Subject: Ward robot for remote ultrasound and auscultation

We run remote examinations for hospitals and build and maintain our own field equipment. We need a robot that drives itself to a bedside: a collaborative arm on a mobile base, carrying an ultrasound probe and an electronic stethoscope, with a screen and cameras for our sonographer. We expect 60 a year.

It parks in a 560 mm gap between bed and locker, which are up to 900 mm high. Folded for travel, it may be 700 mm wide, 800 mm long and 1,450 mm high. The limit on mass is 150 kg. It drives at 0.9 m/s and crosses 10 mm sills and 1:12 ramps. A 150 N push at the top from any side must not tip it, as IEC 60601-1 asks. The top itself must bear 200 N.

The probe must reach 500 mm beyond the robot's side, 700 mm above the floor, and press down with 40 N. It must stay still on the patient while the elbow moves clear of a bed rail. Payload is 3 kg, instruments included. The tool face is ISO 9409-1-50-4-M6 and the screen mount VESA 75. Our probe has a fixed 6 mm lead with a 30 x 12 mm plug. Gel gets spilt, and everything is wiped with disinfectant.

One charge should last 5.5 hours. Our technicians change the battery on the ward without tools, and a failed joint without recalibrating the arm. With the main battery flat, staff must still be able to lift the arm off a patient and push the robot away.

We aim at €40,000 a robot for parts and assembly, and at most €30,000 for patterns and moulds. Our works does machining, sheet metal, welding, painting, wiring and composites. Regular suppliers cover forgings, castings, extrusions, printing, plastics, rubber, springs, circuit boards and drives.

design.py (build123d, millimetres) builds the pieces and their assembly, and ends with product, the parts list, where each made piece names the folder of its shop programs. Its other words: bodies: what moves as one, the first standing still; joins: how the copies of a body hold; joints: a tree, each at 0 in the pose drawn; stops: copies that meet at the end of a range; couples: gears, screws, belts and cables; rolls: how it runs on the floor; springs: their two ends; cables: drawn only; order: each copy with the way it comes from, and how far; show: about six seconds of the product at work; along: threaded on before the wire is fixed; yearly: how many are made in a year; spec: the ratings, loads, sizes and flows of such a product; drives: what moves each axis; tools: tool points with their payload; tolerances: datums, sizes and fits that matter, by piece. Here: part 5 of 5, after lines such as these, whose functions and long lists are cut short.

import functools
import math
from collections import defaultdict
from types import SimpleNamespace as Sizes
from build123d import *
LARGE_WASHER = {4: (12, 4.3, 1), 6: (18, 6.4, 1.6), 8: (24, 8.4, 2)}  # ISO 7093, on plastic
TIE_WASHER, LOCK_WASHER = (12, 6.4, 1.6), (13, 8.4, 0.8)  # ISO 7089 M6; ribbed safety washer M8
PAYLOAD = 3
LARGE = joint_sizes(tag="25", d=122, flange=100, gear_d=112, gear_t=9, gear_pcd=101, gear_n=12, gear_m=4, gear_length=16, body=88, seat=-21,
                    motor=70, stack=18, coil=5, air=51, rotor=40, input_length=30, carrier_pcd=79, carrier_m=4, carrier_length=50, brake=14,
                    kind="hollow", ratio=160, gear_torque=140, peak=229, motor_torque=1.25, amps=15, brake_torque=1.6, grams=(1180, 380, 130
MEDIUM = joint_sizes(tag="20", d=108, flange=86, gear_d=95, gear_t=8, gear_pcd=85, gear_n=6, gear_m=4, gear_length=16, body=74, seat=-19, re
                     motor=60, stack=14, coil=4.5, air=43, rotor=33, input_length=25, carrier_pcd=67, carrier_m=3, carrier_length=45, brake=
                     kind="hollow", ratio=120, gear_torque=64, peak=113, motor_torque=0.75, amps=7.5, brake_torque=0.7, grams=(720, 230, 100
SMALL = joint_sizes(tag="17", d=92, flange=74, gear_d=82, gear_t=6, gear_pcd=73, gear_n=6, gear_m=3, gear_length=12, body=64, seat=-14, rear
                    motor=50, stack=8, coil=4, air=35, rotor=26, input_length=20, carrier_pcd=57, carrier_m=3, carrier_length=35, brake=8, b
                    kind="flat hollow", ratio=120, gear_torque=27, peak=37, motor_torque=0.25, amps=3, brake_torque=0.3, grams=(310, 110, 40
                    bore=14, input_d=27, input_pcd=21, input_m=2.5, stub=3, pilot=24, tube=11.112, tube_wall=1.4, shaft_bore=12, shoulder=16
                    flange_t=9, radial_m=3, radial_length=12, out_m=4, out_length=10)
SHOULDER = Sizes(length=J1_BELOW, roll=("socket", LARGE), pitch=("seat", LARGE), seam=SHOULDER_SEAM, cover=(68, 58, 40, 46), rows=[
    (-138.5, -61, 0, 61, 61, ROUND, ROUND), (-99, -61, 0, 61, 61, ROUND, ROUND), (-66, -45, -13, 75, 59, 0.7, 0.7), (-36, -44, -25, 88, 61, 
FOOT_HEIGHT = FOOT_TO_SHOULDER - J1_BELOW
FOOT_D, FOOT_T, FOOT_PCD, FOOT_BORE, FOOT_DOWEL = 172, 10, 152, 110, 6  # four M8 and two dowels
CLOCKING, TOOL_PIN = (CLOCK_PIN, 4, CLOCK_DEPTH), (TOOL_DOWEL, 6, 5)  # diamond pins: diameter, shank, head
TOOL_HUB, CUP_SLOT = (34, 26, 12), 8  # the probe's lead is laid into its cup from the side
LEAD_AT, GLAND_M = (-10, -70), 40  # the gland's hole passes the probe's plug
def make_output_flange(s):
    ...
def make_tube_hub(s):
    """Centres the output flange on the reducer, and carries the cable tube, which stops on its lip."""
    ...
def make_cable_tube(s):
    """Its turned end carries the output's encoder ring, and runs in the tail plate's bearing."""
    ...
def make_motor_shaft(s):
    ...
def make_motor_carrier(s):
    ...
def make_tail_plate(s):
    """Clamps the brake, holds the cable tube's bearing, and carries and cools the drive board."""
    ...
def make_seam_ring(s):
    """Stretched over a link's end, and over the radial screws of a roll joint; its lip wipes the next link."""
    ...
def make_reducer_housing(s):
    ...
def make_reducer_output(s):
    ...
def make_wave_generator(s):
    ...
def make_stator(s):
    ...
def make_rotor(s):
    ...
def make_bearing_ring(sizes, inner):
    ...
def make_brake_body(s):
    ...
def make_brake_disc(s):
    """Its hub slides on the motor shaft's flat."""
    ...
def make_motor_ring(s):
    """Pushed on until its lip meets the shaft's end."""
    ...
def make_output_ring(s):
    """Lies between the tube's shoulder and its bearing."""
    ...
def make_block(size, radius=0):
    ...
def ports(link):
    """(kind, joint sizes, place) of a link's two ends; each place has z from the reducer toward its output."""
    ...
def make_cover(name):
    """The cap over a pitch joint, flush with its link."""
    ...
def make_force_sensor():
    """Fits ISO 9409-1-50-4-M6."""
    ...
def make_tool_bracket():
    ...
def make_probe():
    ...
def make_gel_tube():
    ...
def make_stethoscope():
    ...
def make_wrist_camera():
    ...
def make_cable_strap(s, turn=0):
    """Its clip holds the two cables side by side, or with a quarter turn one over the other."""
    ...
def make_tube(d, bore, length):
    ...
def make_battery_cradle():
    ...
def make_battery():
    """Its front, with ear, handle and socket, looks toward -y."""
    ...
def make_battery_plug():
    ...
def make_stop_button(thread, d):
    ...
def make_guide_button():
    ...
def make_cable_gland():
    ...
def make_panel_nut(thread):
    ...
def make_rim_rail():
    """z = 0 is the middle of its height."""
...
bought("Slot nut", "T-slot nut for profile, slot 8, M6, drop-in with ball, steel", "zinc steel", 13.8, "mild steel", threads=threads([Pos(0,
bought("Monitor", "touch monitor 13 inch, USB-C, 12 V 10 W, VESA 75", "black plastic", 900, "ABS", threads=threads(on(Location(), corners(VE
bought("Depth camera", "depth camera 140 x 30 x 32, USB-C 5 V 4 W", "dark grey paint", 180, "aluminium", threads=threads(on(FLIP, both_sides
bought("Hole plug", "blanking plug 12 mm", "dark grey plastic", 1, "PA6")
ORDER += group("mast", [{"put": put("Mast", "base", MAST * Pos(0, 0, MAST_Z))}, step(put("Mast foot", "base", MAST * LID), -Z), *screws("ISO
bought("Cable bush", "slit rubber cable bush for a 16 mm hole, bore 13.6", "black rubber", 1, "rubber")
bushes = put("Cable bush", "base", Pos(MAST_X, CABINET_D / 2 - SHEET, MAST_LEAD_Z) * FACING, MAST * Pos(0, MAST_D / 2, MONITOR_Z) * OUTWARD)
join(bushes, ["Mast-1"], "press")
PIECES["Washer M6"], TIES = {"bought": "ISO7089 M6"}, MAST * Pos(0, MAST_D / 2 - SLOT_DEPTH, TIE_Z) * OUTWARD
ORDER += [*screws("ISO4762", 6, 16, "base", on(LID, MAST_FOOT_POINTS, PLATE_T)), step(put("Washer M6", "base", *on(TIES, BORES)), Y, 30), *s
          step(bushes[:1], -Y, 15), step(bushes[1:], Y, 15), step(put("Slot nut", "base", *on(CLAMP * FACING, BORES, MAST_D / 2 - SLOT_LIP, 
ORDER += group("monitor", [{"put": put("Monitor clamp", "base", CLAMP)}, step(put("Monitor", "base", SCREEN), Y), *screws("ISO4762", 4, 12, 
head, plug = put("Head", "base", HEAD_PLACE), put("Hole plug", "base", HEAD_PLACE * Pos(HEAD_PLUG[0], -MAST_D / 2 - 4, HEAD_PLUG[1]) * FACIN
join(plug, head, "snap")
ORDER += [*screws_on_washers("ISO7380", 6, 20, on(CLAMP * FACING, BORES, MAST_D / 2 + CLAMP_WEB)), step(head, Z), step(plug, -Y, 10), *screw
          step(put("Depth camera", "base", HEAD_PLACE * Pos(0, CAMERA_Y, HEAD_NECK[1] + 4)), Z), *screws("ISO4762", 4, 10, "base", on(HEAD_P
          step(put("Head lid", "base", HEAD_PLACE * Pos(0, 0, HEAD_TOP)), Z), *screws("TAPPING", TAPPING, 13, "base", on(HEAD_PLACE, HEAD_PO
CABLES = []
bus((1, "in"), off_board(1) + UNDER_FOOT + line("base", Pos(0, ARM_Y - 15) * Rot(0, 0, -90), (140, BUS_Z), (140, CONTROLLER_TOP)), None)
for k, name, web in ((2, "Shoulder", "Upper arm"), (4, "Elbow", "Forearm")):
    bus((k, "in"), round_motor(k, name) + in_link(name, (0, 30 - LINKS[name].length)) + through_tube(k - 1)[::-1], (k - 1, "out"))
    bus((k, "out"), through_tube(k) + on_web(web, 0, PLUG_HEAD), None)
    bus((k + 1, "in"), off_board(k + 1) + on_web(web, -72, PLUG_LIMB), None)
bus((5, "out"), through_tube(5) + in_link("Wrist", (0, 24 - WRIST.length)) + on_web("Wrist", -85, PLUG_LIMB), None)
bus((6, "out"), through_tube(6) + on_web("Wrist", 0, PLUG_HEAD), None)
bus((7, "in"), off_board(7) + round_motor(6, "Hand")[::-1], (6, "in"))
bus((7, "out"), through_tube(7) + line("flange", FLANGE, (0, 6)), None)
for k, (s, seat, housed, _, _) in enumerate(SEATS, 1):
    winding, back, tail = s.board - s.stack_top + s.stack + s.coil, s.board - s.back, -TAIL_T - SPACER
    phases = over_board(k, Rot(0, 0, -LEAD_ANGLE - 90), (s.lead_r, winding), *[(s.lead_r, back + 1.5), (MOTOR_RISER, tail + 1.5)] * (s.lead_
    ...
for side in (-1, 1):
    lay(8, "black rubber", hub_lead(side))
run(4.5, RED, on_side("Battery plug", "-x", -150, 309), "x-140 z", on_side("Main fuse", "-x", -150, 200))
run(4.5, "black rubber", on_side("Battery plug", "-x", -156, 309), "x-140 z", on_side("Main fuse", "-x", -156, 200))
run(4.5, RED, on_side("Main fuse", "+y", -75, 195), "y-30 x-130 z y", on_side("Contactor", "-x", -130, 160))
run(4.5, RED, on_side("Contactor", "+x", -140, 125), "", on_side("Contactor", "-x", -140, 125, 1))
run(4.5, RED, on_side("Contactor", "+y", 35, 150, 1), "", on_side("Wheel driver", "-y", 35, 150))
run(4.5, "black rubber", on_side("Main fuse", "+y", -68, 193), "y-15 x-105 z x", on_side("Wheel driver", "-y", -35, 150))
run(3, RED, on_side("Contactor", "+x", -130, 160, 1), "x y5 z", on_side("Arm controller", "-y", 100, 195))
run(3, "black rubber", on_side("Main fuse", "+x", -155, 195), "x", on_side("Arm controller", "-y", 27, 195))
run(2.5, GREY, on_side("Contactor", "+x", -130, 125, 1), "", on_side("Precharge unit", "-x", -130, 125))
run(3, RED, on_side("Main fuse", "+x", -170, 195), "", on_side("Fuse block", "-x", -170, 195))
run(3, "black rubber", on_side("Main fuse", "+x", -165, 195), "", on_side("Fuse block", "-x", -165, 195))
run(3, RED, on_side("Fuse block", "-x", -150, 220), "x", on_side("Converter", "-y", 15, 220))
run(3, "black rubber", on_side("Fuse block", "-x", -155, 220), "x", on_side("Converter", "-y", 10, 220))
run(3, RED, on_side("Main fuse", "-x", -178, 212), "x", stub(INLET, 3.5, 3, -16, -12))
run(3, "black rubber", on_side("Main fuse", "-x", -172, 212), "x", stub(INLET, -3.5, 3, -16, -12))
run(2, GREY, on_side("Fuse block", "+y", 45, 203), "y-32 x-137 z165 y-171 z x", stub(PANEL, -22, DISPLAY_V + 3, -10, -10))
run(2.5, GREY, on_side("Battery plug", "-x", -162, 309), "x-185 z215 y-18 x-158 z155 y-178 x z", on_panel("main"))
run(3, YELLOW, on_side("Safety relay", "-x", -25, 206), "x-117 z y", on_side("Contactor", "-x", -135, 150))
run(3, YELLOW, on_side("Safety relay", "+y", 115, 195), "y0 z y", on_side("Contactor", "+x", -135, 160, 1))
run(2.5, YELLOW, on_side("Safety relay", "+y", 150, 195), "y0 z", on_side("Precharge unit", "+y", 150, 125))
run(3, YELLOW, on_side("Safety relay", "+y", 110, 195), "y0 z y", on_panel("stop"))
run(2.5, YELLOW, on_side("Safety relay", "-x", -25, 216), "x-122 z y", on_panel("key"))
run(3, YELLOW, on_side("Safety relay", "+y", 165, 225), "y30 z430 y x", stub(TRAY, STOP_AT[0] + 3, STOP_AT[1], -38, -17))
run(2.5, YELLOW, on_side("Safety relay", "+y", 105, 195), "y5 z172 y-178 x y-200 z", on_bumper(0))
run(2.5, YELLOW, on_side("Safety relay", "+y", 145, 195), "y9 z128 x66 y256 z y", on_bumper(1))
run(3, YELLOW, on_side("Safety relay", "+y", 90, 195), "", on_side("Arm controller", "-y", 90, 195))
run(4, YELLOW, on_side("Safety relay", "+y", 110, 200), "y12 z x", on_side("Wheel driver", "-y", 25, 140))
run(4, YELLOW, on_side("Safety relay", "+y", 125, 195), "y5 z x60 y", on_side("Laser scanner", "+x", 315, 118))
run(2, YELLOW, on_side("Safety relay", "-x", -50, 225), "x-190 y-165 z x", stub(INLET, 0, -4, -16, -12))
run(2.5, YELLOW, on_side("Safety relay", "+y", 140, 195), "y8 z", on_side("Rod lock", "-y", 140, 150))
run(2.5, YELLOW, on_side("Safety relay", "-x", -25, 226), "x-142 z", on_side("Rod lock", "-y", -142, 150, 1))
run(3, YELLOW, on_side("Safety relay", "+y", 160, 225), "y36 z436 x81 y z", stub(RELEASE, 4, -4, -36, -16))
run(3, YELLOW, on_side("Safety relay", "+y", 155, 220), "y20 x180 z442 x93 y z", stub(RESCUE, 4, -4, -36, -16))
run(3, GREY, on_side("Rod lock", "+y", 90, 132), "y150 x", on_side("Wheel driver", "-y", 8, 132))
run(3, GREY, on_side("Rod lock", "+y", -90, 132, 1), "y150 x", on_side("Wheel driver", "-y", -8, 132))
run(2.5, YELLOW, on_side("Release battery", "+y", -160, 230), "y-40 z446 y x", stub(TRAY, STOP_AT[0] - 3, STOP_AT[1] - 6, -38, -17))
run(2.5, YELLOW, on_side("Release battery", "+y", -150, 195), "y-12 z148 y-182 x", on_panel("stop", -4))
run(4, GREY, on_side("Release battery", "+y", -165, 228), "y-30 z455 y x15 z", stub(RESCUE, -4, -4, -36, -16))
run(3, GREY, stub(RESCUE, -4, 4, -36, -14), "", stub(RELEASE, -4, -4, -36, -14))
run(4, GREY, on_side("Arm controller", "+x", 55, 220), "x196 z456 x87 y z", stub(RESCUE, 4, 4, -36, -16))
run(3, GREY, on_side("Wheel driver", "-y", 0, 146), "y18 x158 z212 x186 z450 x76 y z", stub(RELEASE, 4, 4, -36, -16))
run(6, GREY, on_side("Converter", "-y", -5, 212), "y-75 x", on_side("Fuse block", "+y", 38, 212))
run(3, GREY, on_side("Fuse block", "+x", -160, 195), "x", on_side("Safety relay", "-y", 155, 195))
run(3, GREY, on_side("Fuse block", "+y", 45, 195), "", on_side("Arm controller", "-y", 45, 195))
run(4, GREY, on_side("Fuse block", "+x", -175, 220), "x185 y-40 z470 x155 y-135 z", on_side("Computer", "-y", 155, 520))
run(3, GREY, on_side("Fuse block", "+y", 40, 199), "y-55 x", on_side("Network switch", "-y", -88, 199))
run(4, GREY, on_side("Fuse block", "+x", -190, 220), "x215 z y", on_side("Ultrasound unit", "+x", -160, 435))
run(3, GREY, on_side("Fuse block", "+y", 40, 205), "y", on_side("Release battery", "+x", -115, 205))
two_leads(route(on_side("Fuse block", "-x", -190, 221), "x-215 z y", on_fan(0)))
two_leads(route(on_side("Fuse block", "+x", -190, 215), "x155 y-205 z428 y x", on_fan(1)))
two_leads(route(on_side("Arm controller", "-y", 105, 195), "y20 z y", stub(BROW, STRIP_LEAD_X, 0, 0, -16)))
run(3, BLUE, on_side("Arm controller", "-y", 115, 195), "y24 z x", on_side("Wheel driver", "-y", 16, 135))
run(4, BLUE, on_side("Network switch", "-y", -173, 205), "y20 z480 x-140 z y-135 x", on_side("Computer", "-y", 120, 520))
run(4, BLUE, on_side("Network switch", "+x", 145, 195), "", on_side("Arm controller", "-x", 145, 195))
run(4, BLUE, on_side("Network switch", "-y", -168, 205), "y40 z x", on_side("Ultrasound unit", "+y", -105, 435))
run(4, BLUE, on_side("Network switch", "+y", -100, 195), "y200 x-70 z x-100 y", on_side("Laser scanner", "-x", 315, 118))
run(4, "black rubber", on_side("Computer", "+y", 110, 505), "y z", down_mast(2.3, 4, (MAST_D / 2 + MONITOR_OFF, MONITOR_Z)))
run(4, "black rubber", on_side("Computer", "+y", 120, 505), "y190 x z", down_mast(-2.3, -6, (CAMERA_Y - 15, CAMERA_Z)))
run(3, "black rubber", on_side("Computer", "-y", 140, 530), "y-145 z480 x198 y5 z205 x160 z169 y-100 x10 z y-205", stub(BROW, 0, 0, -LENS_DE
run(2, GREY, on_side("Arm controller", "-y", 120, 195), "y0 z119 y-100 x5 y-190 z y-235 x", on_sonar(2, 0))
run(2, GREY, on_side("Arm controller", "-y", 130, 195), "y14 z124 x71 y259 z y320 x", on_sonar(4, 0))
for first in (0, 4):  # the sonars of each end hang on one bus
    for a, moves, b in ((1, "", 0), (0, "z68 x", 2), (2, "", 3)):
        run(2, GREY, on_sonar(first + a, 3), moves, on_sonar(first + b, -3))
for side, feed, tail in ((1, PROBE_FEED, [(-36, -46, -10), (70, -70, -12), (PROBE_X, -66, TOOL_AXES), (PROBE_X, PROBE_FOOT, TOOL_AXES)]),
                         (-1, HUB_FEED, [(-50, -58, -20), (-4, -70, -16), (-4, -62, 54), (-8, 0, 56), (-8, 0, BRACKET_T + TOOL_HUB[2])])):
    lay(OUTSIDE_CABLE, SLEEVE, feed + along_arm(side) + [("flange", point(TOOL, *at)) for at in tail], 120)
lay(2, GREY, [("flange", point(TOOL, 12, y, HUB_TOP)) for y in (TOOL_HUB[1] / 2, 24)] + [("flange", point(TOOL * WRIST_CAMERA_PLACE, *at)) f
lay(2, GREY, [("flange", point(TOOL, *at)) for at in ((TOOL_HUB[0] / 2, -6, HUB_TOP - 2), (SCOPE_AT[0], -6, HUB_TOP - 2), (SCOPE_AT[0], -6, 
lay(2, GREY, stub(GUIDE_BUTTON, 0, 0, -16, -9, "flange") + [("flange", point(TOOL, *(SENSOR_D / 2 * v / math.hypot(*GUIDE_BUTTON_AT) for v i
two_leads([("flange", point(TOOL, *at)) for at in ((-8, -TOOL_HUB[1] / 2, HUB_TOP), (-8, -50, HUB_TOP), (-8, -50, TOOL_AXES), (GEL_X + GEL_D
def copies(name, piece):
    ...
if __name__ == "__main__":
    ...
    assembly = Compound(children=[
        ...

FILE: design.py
        *copies("Diamond pin 4", make_diamond_pin(*CLOCKING)),  # Diamond pin 4
        *copies("Output flange 25", make_output_flange(LARGE)),  # Output flange 25
        *copies("Tray", make_tray()),  # Tray
        *copies("Tray collar", make_tray_collar()),  # Tray collar
        *copies("Rim rail", make_rim_rail()),  # Rim rail
        *copies("Sealing washer M8", make_tube(*LARGE_WASHER[8])),  # Sealing washer M8
        *copies("Deck stop", make_stop_button(22, 42)),  # Deck stop
        *copies("Cable gland", make_cable_gland()),  # Cable gland
        *copies("Reducer housing 20", make_reducer_housing(MEDIUM)),  # Reducer housing 20
        *copies("Reducer output 20", make_reducer_output(MEDIUM)),  # Reducer output 20
        *copies("Wave generator 20", make_wave_generator(MEDIUM)),  # Wave generator 20
        *copies("Motor shaft 20", make_motor_shaft(MEDIUM)),  # Motor shaft 20
        *copies("Rotor 20", make_rotor(MEDIUM)),  # Rotor 20
        *copies("Brake disc 20", make_brake_disc(MEDIUM)),  # Brake disc 20
        *copies("Motor encoder ring 20", make_motor_ring(MEDIUM)),  # Motor encoder ring 20
        *copies("Motor carrier 20", make_motor_carrier(MEDIUM)),  # Motor carrier 20
        *copies("Stator 20", make_stator(MEDIUM)),  # Stator 20
        *copies("Brake 20", make_brake_body(MEDIUM)),  # Brake 20
        *copies("Cable tube 20", make_cable_tube(MEDIUM)),  # Cable tube 20
        *copies("Output encoder ring 20", make_output_ring(MEDIUM)),  # Output encoder ring 20
        *copies("Seam ring 20", make_seam_ring(MEDIUM)),  # Seam ring 20
        *copies("Output flange 20", make_output_flange(MEDIUM)),  # Output flange 20
        *copies("Reducer housing 17", make_reducer_housing(SMALL)),  # Reducer housing 17
        *copies("Reducer output 17", make_reducer_output(SMALL)),  # Reducer output 17
        *copies("Wave generator 17", make_wave_generator(SMALL)),  # Wave generator 17
        *copies("Motor shaft 17", make_motor_shaft(SMALL)),  # Motor shaft 17
        *copies("Rotor 17", make_rotor(SMALL)),  # Rotor 17
        *copies("Brake disc 17", make_brake_disc(SMALL)),  # Brake disc 17
        *copies("Motor encoder ring 17", make_motor_ring(SMALL)),  # Motor encoder ring 17
        *copies("Motor carrier 17", make_motor_carrier(SMALL)),  # Motor carrier 17
        *copies("Stator 17", make_stator(SMALL)),  # Stator 17
        *copies("Brake 17", make_brake_body(SMALL)),  # Brake 17
        *copies("Inner ring 6802", make_bearing_ring(SMALL.bearing, True)),  # Inner ring 6802
        *copies("Outer ring 6802", make_bearing_ring(SMALL.bearing, False)),  # Outer ring 6802
        *copies("Inner ring 6700", make_bearing_ring(SMALL.tube_bearing, True)),  # Inner ring 6700
        *copies("Outer ring 6700", make_bearing_ring(SMALL.tube_bearing, False)),  # Outer ring 6700
        *copies("Tail plate 15", make_tail_plate(SMALL)),  # Tail plate 15
        *copies("Tube hub 24", make_tube_hub(SMALL)),  # Tube hub 24
        *copies("Cable tube 17", make_cable_tube(SMALL)),  # Cable tube 17
        *copies("Output encoder ring 17", make_output_ring(SMALL)),  # Output encoder ring 17
        *copies("Seam ring 17", make_seam_ring(SMALL)),  # Seam ring 17
        *copies("Output flange 17", make_output_flange(SMALL)),  # Output flange 17
        *copies("Shoulder cover", make_cover("Shoulder")),  # Shoulder cover
        *copies("Upper arm cover", make_cover("Upper arm")),  # Upper arm cover
        *copies("Elbow cover", make_cover("Elbow")),  # Elbow cover
        *copies("Forearm cover", make_cover("Forearm")),  # Forearm cover
        *copies("Wrist cover", make_cover("Wrist")),  # Wrist cover
        *copies("Hand cover", make_cover("Hand")),  # Hand cover
        *copies("Force sensor", make_force_sensor()),  # Force sensor
        *copies("Tool bracket", make_tool_bracket()),  # Tool bracket
        *copies("Tool hub", make_block(TOOL_HUB, 3)),  # Tool hub
        *copies("Guide button", make_guide_button()),  # Guide button
        *copies("Wrist camera", make_wrist_camera()),  # Wrist camera
        *copies("Probe", make_probe()),  # Probe
        *copies("Gel tube", make_gel_tube()),  # Gel tube
        *copies("Stethoscope", make_stethoscope()),  # Stethoscope
        *copies("Cable strap 108", make_cable_strap(MEDIUM)),  # Cable strap 108
        *copies("Cable strap 92", make_cable_strap(SMALL)),  # Cable strap 92
        *copies("Wrist strap", make_cable_strap(SMALL, 90)),  # Wrist strap

        *copies("Near shell", make_shell(True)),  # Near shell
        *copies("Door", make_door()),  # Door
        *copies("Latch body", make_latch_body()),  # Latch body
        *copies("Latch knob", make_latch_knob()),  # Latch knob
        *copies("Fixed leaf", make_hinge_leaf(False)),  # Fixed leaf
        *copies("Moving leaf", make_hinge_leaf(True)),  # Moving leaf
        *copies("Latch tongue", make_latch_tongue()),  # Latch tongue
        *copies("Far shell", make_shell(False)),  # Far shell
        *copies("Fan", make_fan()),  # Fan
        *copies("Hatch", make_hatch()),  # Hatch
        *copies("Mast", make_mast()),  # Mast
        *copies("Mast foot", make_mast_foot()),  # Mast foot
        *copies("Cable bush", make_cable_bush()),  # Cable bush
        *copies("Slot nut", make_slot_nut_nut()),  # Slot nut
        *copies("Monitor clamp", make_monitor_clamp()),  # Monitor clamp
        *copies("Monitor", make_monitor()),  # Monitor
        *copies("Head", make_head()),  # Head
        *copies("Hole plug", make_hole_plug()),  # Hole plug
        *copies("Depth camera", make_depth_camera()),  # Depth camera
        *copies("Head lid", make_head_lid()),  # Head lid
        *copies("Battery cradle", make_battery_cradle()),  # Battery cradle
        *copies("Battery", make_battery()),  # Battery
        *copies("Battery plug", make_battery_plug()),  # Battery plug
        *copies("Battery screw", make_screw("THUMB", 4, 8)),  # Battery screw
        *copies("Lock washer M8", make_tube(*LOCK_WASHER)),  # Lock washer M8
        *copies("Button screw M8x12", make_screw("ISO7380", 8, 12)),  # Button screw M8x12
        *copies("Set screw M8x20", make_screw("ISO4026", 8, 20)),  # Set screw M8x20
        *copies("Cap screw M8x20", make_screw("ISO4762", 8, 20)),  # Cap screw M8x20
        *copies("Cap screw M4x8", make_screw("ISO4762", 4, 8)),  # Cap screw M4x8
        *copies("Panel nut M19", make_panel_nut(19)),  # Panel nut M19
        *copies("Panel nut M16", make_panel_nut(16)),  # Panel nut M16
        *copies("Panel nut M22", make_panel_nut(22)),  # Panel nut M22
        *copies("Tapping screw 3.5x9.5", make_screw("TAPPING", 3.5, 9.5)),  # Tapping screw 3.5x9.5
        *copies("Countersunk screw M8x20", make_screw("ISO10642", 8, 20)),  # Countersunk screw M8x20
        *copies("Countersunk screw M8x85", make_screw("ISO10642", 8, 85)),  # Countersunk screw M8x85
        *copies("Tapping screw 3.5x16", make_screw("TAPPING", 3.5, 16)),  # Tapping screw 3.5x16
        *copies("Panel nut M20", make_panel_nut(20)),  # Panel nut M20
        *copies("Panel nut M40", make_panel_nut(GLAND_M)),  # Panel nut M40
        *copies("Dowel 6x16", make_dowel(FOOT_DOWEL, 16)),  # Dowel 6x16
        *copies("Cap screw M8x25", make_screw("ISO4762", 8, 25)),  # Cap screw M8x25
        *copies("Cap screw M3x30", make_screw("ISO4762", 3, 30)),  # Cap screw M3x30
        *copies("Cap screw M4x50", make_screw("ISO4762", 4, 50)),  # Cap screw M4x50
        *copies("Cap screw M4x16", make_screw("ISO4762", 4, 16)),  # Cap screw M4x16
        *copies("Cap screw M5x12", make_screw("ISO4762", 5, 12)),  # Cap screw M5x12
        *copies("Countersunk screw M4x16", make_screw("ISO10642", 4, 16)),  # Countersunk screw M4x16
        *copies("Large washer M8", make_tube(*LARGE_WASHER[8])),  # Large washer M8
        *copies("Button screw M8x16", make_screw("ISO7380", 8, 16)),  # Button screw M8x16
        *copies("Cap screw M3x25", make_screw("ISO4762", 3, 25)),  # Cap screw M3x25
        *copies("Cap screw M3x45", make_screw("ISO4762", 3, 45)),  # Cap screw M3x45
        *copies("Cap screw M2.5x20", make_screw("ISO4762", 2.5, 20)),  # Cap screw M2.5x20
        *copies("Cap screw M3x35", make_screw("ISO4762", 3, 35)),  # Cap screw M3x35
        *copies("Cap screw M3x12", make_screw("ISO4762", 3, 12)),  # Cap screw M3x12
        *copies("Cap screw M4x10", make_screw("ISO4762", 4, 10)),  # Cap screw M4x10
        *copies("Countersunk screw M3x12", make_screw("ISO10642", 3, 12)),  # Countersunk screw M3x12
        *copies("Cap screw M3x20", make_screw("ISO4762", 3, 20)),  # Cap screw M3x20
        *copies("Cap screw M3x8", make_screw("ISO4762", 3, 8)),  # Cap screw M3x8
        *copies("Diamond pin 6", make_diamond_pin(*TOOL_PIN)),  # Diamond pin 6
        *copies("Cap screw M6x20", make_screw("ISO4762", 6, 20)),  # Cap screw M6x20
        *copies("Insert", make_insert()),  # Insert
        *copies("Thumb screw", make_screw("THUMB", 5, 25)),  # Thumb screw
        *copies("Large washer M4", make_tube(*LARGE_WASHER[4])),  # Large washer M4
        *copies("Cap screw M4x20", make_screw("ISO4762", 4, 20)),  # Cap screw M4x20
        *copies("Clinch nut M4", make_clinch_nut()),  # Clinch nut M4
        *copies("Nut M4", make_nut()),  # Nut M4
        *copies("Button screw M3x6", make_screw("ISO7380", 3, 6)),  # Button screw M3x6
        *copies("Washer M4", make_tube(9, 4.3, 0.8)),  # Washer M4
        *copies("Button screw M4x12", make_screw("ISO7380", 4, 12)),  # Button screw M4x12
        *copies("Button screw M5x10", make_screw("ISO7380", 5, 10)),  # Button screw M5x10
        *copies("Button screw M4x6", make_screw("ISO7380", 4, 6)),  # Button screw M4x6
        *copies("Countersunk screw M8x25", make_screw("ISO10642", 8, 25)),  # Countersunk screw M8x25
        *copies("Cap screw M6x16", make_screw("ISO4762", 6, 16)),  # Cap screw M6x16
        *copies("Washer M6", make_tube(*TIE_WASHER)),  # Washer M6
        *copies("Cap screw M6x40", make_screw("ISO4762", 6, 40)),  # Cap screw M6x40
        *copies("Cap screw M4x12", make_screw("ISO4762", 4, 12)),  # Cap screw M4x12
        *copies("Large washer M6", make_tube(*LARGE_WASHER[6])),  # Large washer M6
        *copies("Button screw M6x20", make_screw("ISO7380", 6, 20)),  # Button screw M6x20
        *copies("Tapping screw 3.5x13", make_screw("TAPPING", 3.5, 13)),  # Tapping screw 3.5x13
        *copies("Cap screw M6x50", make_screw("ISO4762", 6, 50)),  # Cap screw M6x50
        *copies("Button screw M4x10", make_screw("ISO7380", 4, 10)),  # Button screw M4x10
        *copies("Countersunk screw M4x20", make_screw("ISO10642", 4, 20)),  # Countersunk screw M4x20
    ])

product = {
    "name": "Ward robot with a seven-axis cobot arm on a mobile base",
    "yearly": 60,
    "pieces": PIECES,
    "bodies": BODIES,
    "joins": JOINS,
    # The arm's ranges are those of the bare arm. On the robot the controller also keeps it off the cabinet and the mast, and holds the moment of arm and load about the shoulder to 75 N m
    "joints": JOINTS,
    "couples": COUPLES,
    "stops": STOPS,
    "springs": SPRINGS,
    "drives": DRIVES,
    "tools": [{"on": "Tool flange-1", "at": listed(FLANGE.position), "payload_kg": PAYLOAD}],
    "rolls": {"along": [0, 1, 0], "wheels": WHEELS},

    # Rails. 48 V (44 to 58), 40 A: battery, its plug, main fuse; the main switch works the pack's remote input. From the main fuse, through two contactors in series, the wheel driver (2 x 15 A) and,
    # over the arm controller's 15 A fuse, the arm (10 A, 20 A for a second). The precharge unit bridges the second contactor until the drives are charged, and drains their rail when it drops.
    # The charging socket reaches the battery through its own fuse and a diode. The charger's plug bridges the socket's pilot pins, and while it does the safety relay holds both contactors open;
    # the charger starts only when it feels the relay's pilot current, so a broken pilot wire shows. The fuse block has a fuse to suit each branch's wire: on 48 V the converter (10 A) and the gauge (1 A);
    # on 24 V, 6 A, the safety relay with the coils and the scanner, the arm controller with the lamp strip and the sonars, and the release battery's charger (3 A each);
    # on 12 V, 15 A, the computer with the monitor, depth camera, rear camera and tool hub (10 A), the ultrasound unit (5 A), the network switch and each fan (1 A).
    # Each joint's drive board takes 48 V (1.5 mm2) and the CAN FD pair from the joint before, and has sockets for its motor (three leads of 1 mm2, up to 15 A, 26 A for a second), its brake (two leads, pulsed to 24 V)
    # and its torque sensor; the encoder head sits under the board. The seventh board passes 48 V and CAN on to the force sensor. Each hub motor's cable has three 1.5 mm2 phases, and cores for its encoder and brake.
    # Both stop buttons, both bumpers, the scanner's two outputs, the reset key, the release switch and the rescue switch go to the safety relay on two channels. A stop button, or either switch turned on,
    # drops both contactors and the wheel driver's torque, and all brakes close; each channel reads its contactor's mirror contact before a reset. A bumper or the scanner brakes the wheels, and halts the arm
    # under power, which then eases the probe off the patient. The relay watches the wheels' speed: 0.9 m/s ahead, where the scanner's field covers the 0.3 m that a stop takes, and 0.2 m/s astern, in turns and in the parking gap, where the scanner switches to its narrow field.
    # The wheel driver's parking outputs hold both rod locks open (24 V, 0.35 A each) while it drives, and let them close once the wheels stand. The relay reads their monitor switches:
    # the arm unfolds only with both locks closed, and the base drives only with the arm folded.
    # The release battery (24 V, 7.5 A) gives power only through the third contacts of both stop buttons, so either button closes every brake in every mode. The release switch takes a key and springs back:
    # while it is held, the wheel brakes and rod locks are open (2 A) and the robot can be pushed; let go, it brakes.
    # The rescue switch frees a patient after a stop or with the pack flat. It changes the arm controller and the arm's bus over to the release battery (4 A, for 25 minutes), and no brake opens on that alone.
    # While the guide button on the tool is held, read by the force sensor on two channels, each drive first takes up its weight, and only then opens its brake on a CAN command: the arm floats, and is lifted away
    # with both hands at the tool. A joint whose drive fails to take its weight stays braked.
    # Each cable tube's wires are threaded, plugged and tested on the bench with their module, and meet the next module's at a board or a bus plug. The plugs on the boards, and cable ties, are not drawn
    "cables": CABLES,
    "tolerances": {"Foot": pin_position(LARGE, Pos(0, 0, FOOT_HEIGHT)), "Shoulder": pin_position(*ports(SHOULDER)[1][1:])},
    "order": ORDER,
    "show": [{"move": {"roll": 500}, "seconds": 1.2},
             {"move": {"J1": -25, "J2": 45, "J4": -25, "J6": -40}, "seconds": 0.8},
             {"move": {"J1": -22, "J2": 72, "J3": 35, "J4": -41, "J5": -23, "J6": -120, "J7": -181}, "seconds": 1},
             {"move": {"J1": -14, "J2": 86, "J3": 31, "J4": -38, "J5": -35, "J6": -141, "J7": -166}, "seconds": 0.6},
             {"move": {"J1": 38, "J2": 83, "J3": -20, "J4": -36, "J5": -16, "J6": -125, "J7": -149}, "seconds": 1.2},
             {"move": {"J1": -25, "J2": 45, "J3": 0, "J4": -25, "J5": 0, "J6": -40, "J7": 0}, "seconds": 1.1},
             {"move": {"J1": 0, "J2": 0, "J4": 0, "J6": 0}, "seconds": 0.7},
             {"move": {"roll": 0}, "seconds": 1}],
    "spec": {"grams": 140000,
             "volts": 48, "watts": 250, "run_hours": 5.5,
             "loads": [{"on": "Probe-1", "newtons": 40, "way": listed(-tool_up)}, {"on": "Head-1", "newtons": 200, "way": [1, 0, 0]}],
             "mates": [["Tool flange-1", "PCD 50"], ["Monitor clamp-1", "VESA 75"]]},
}
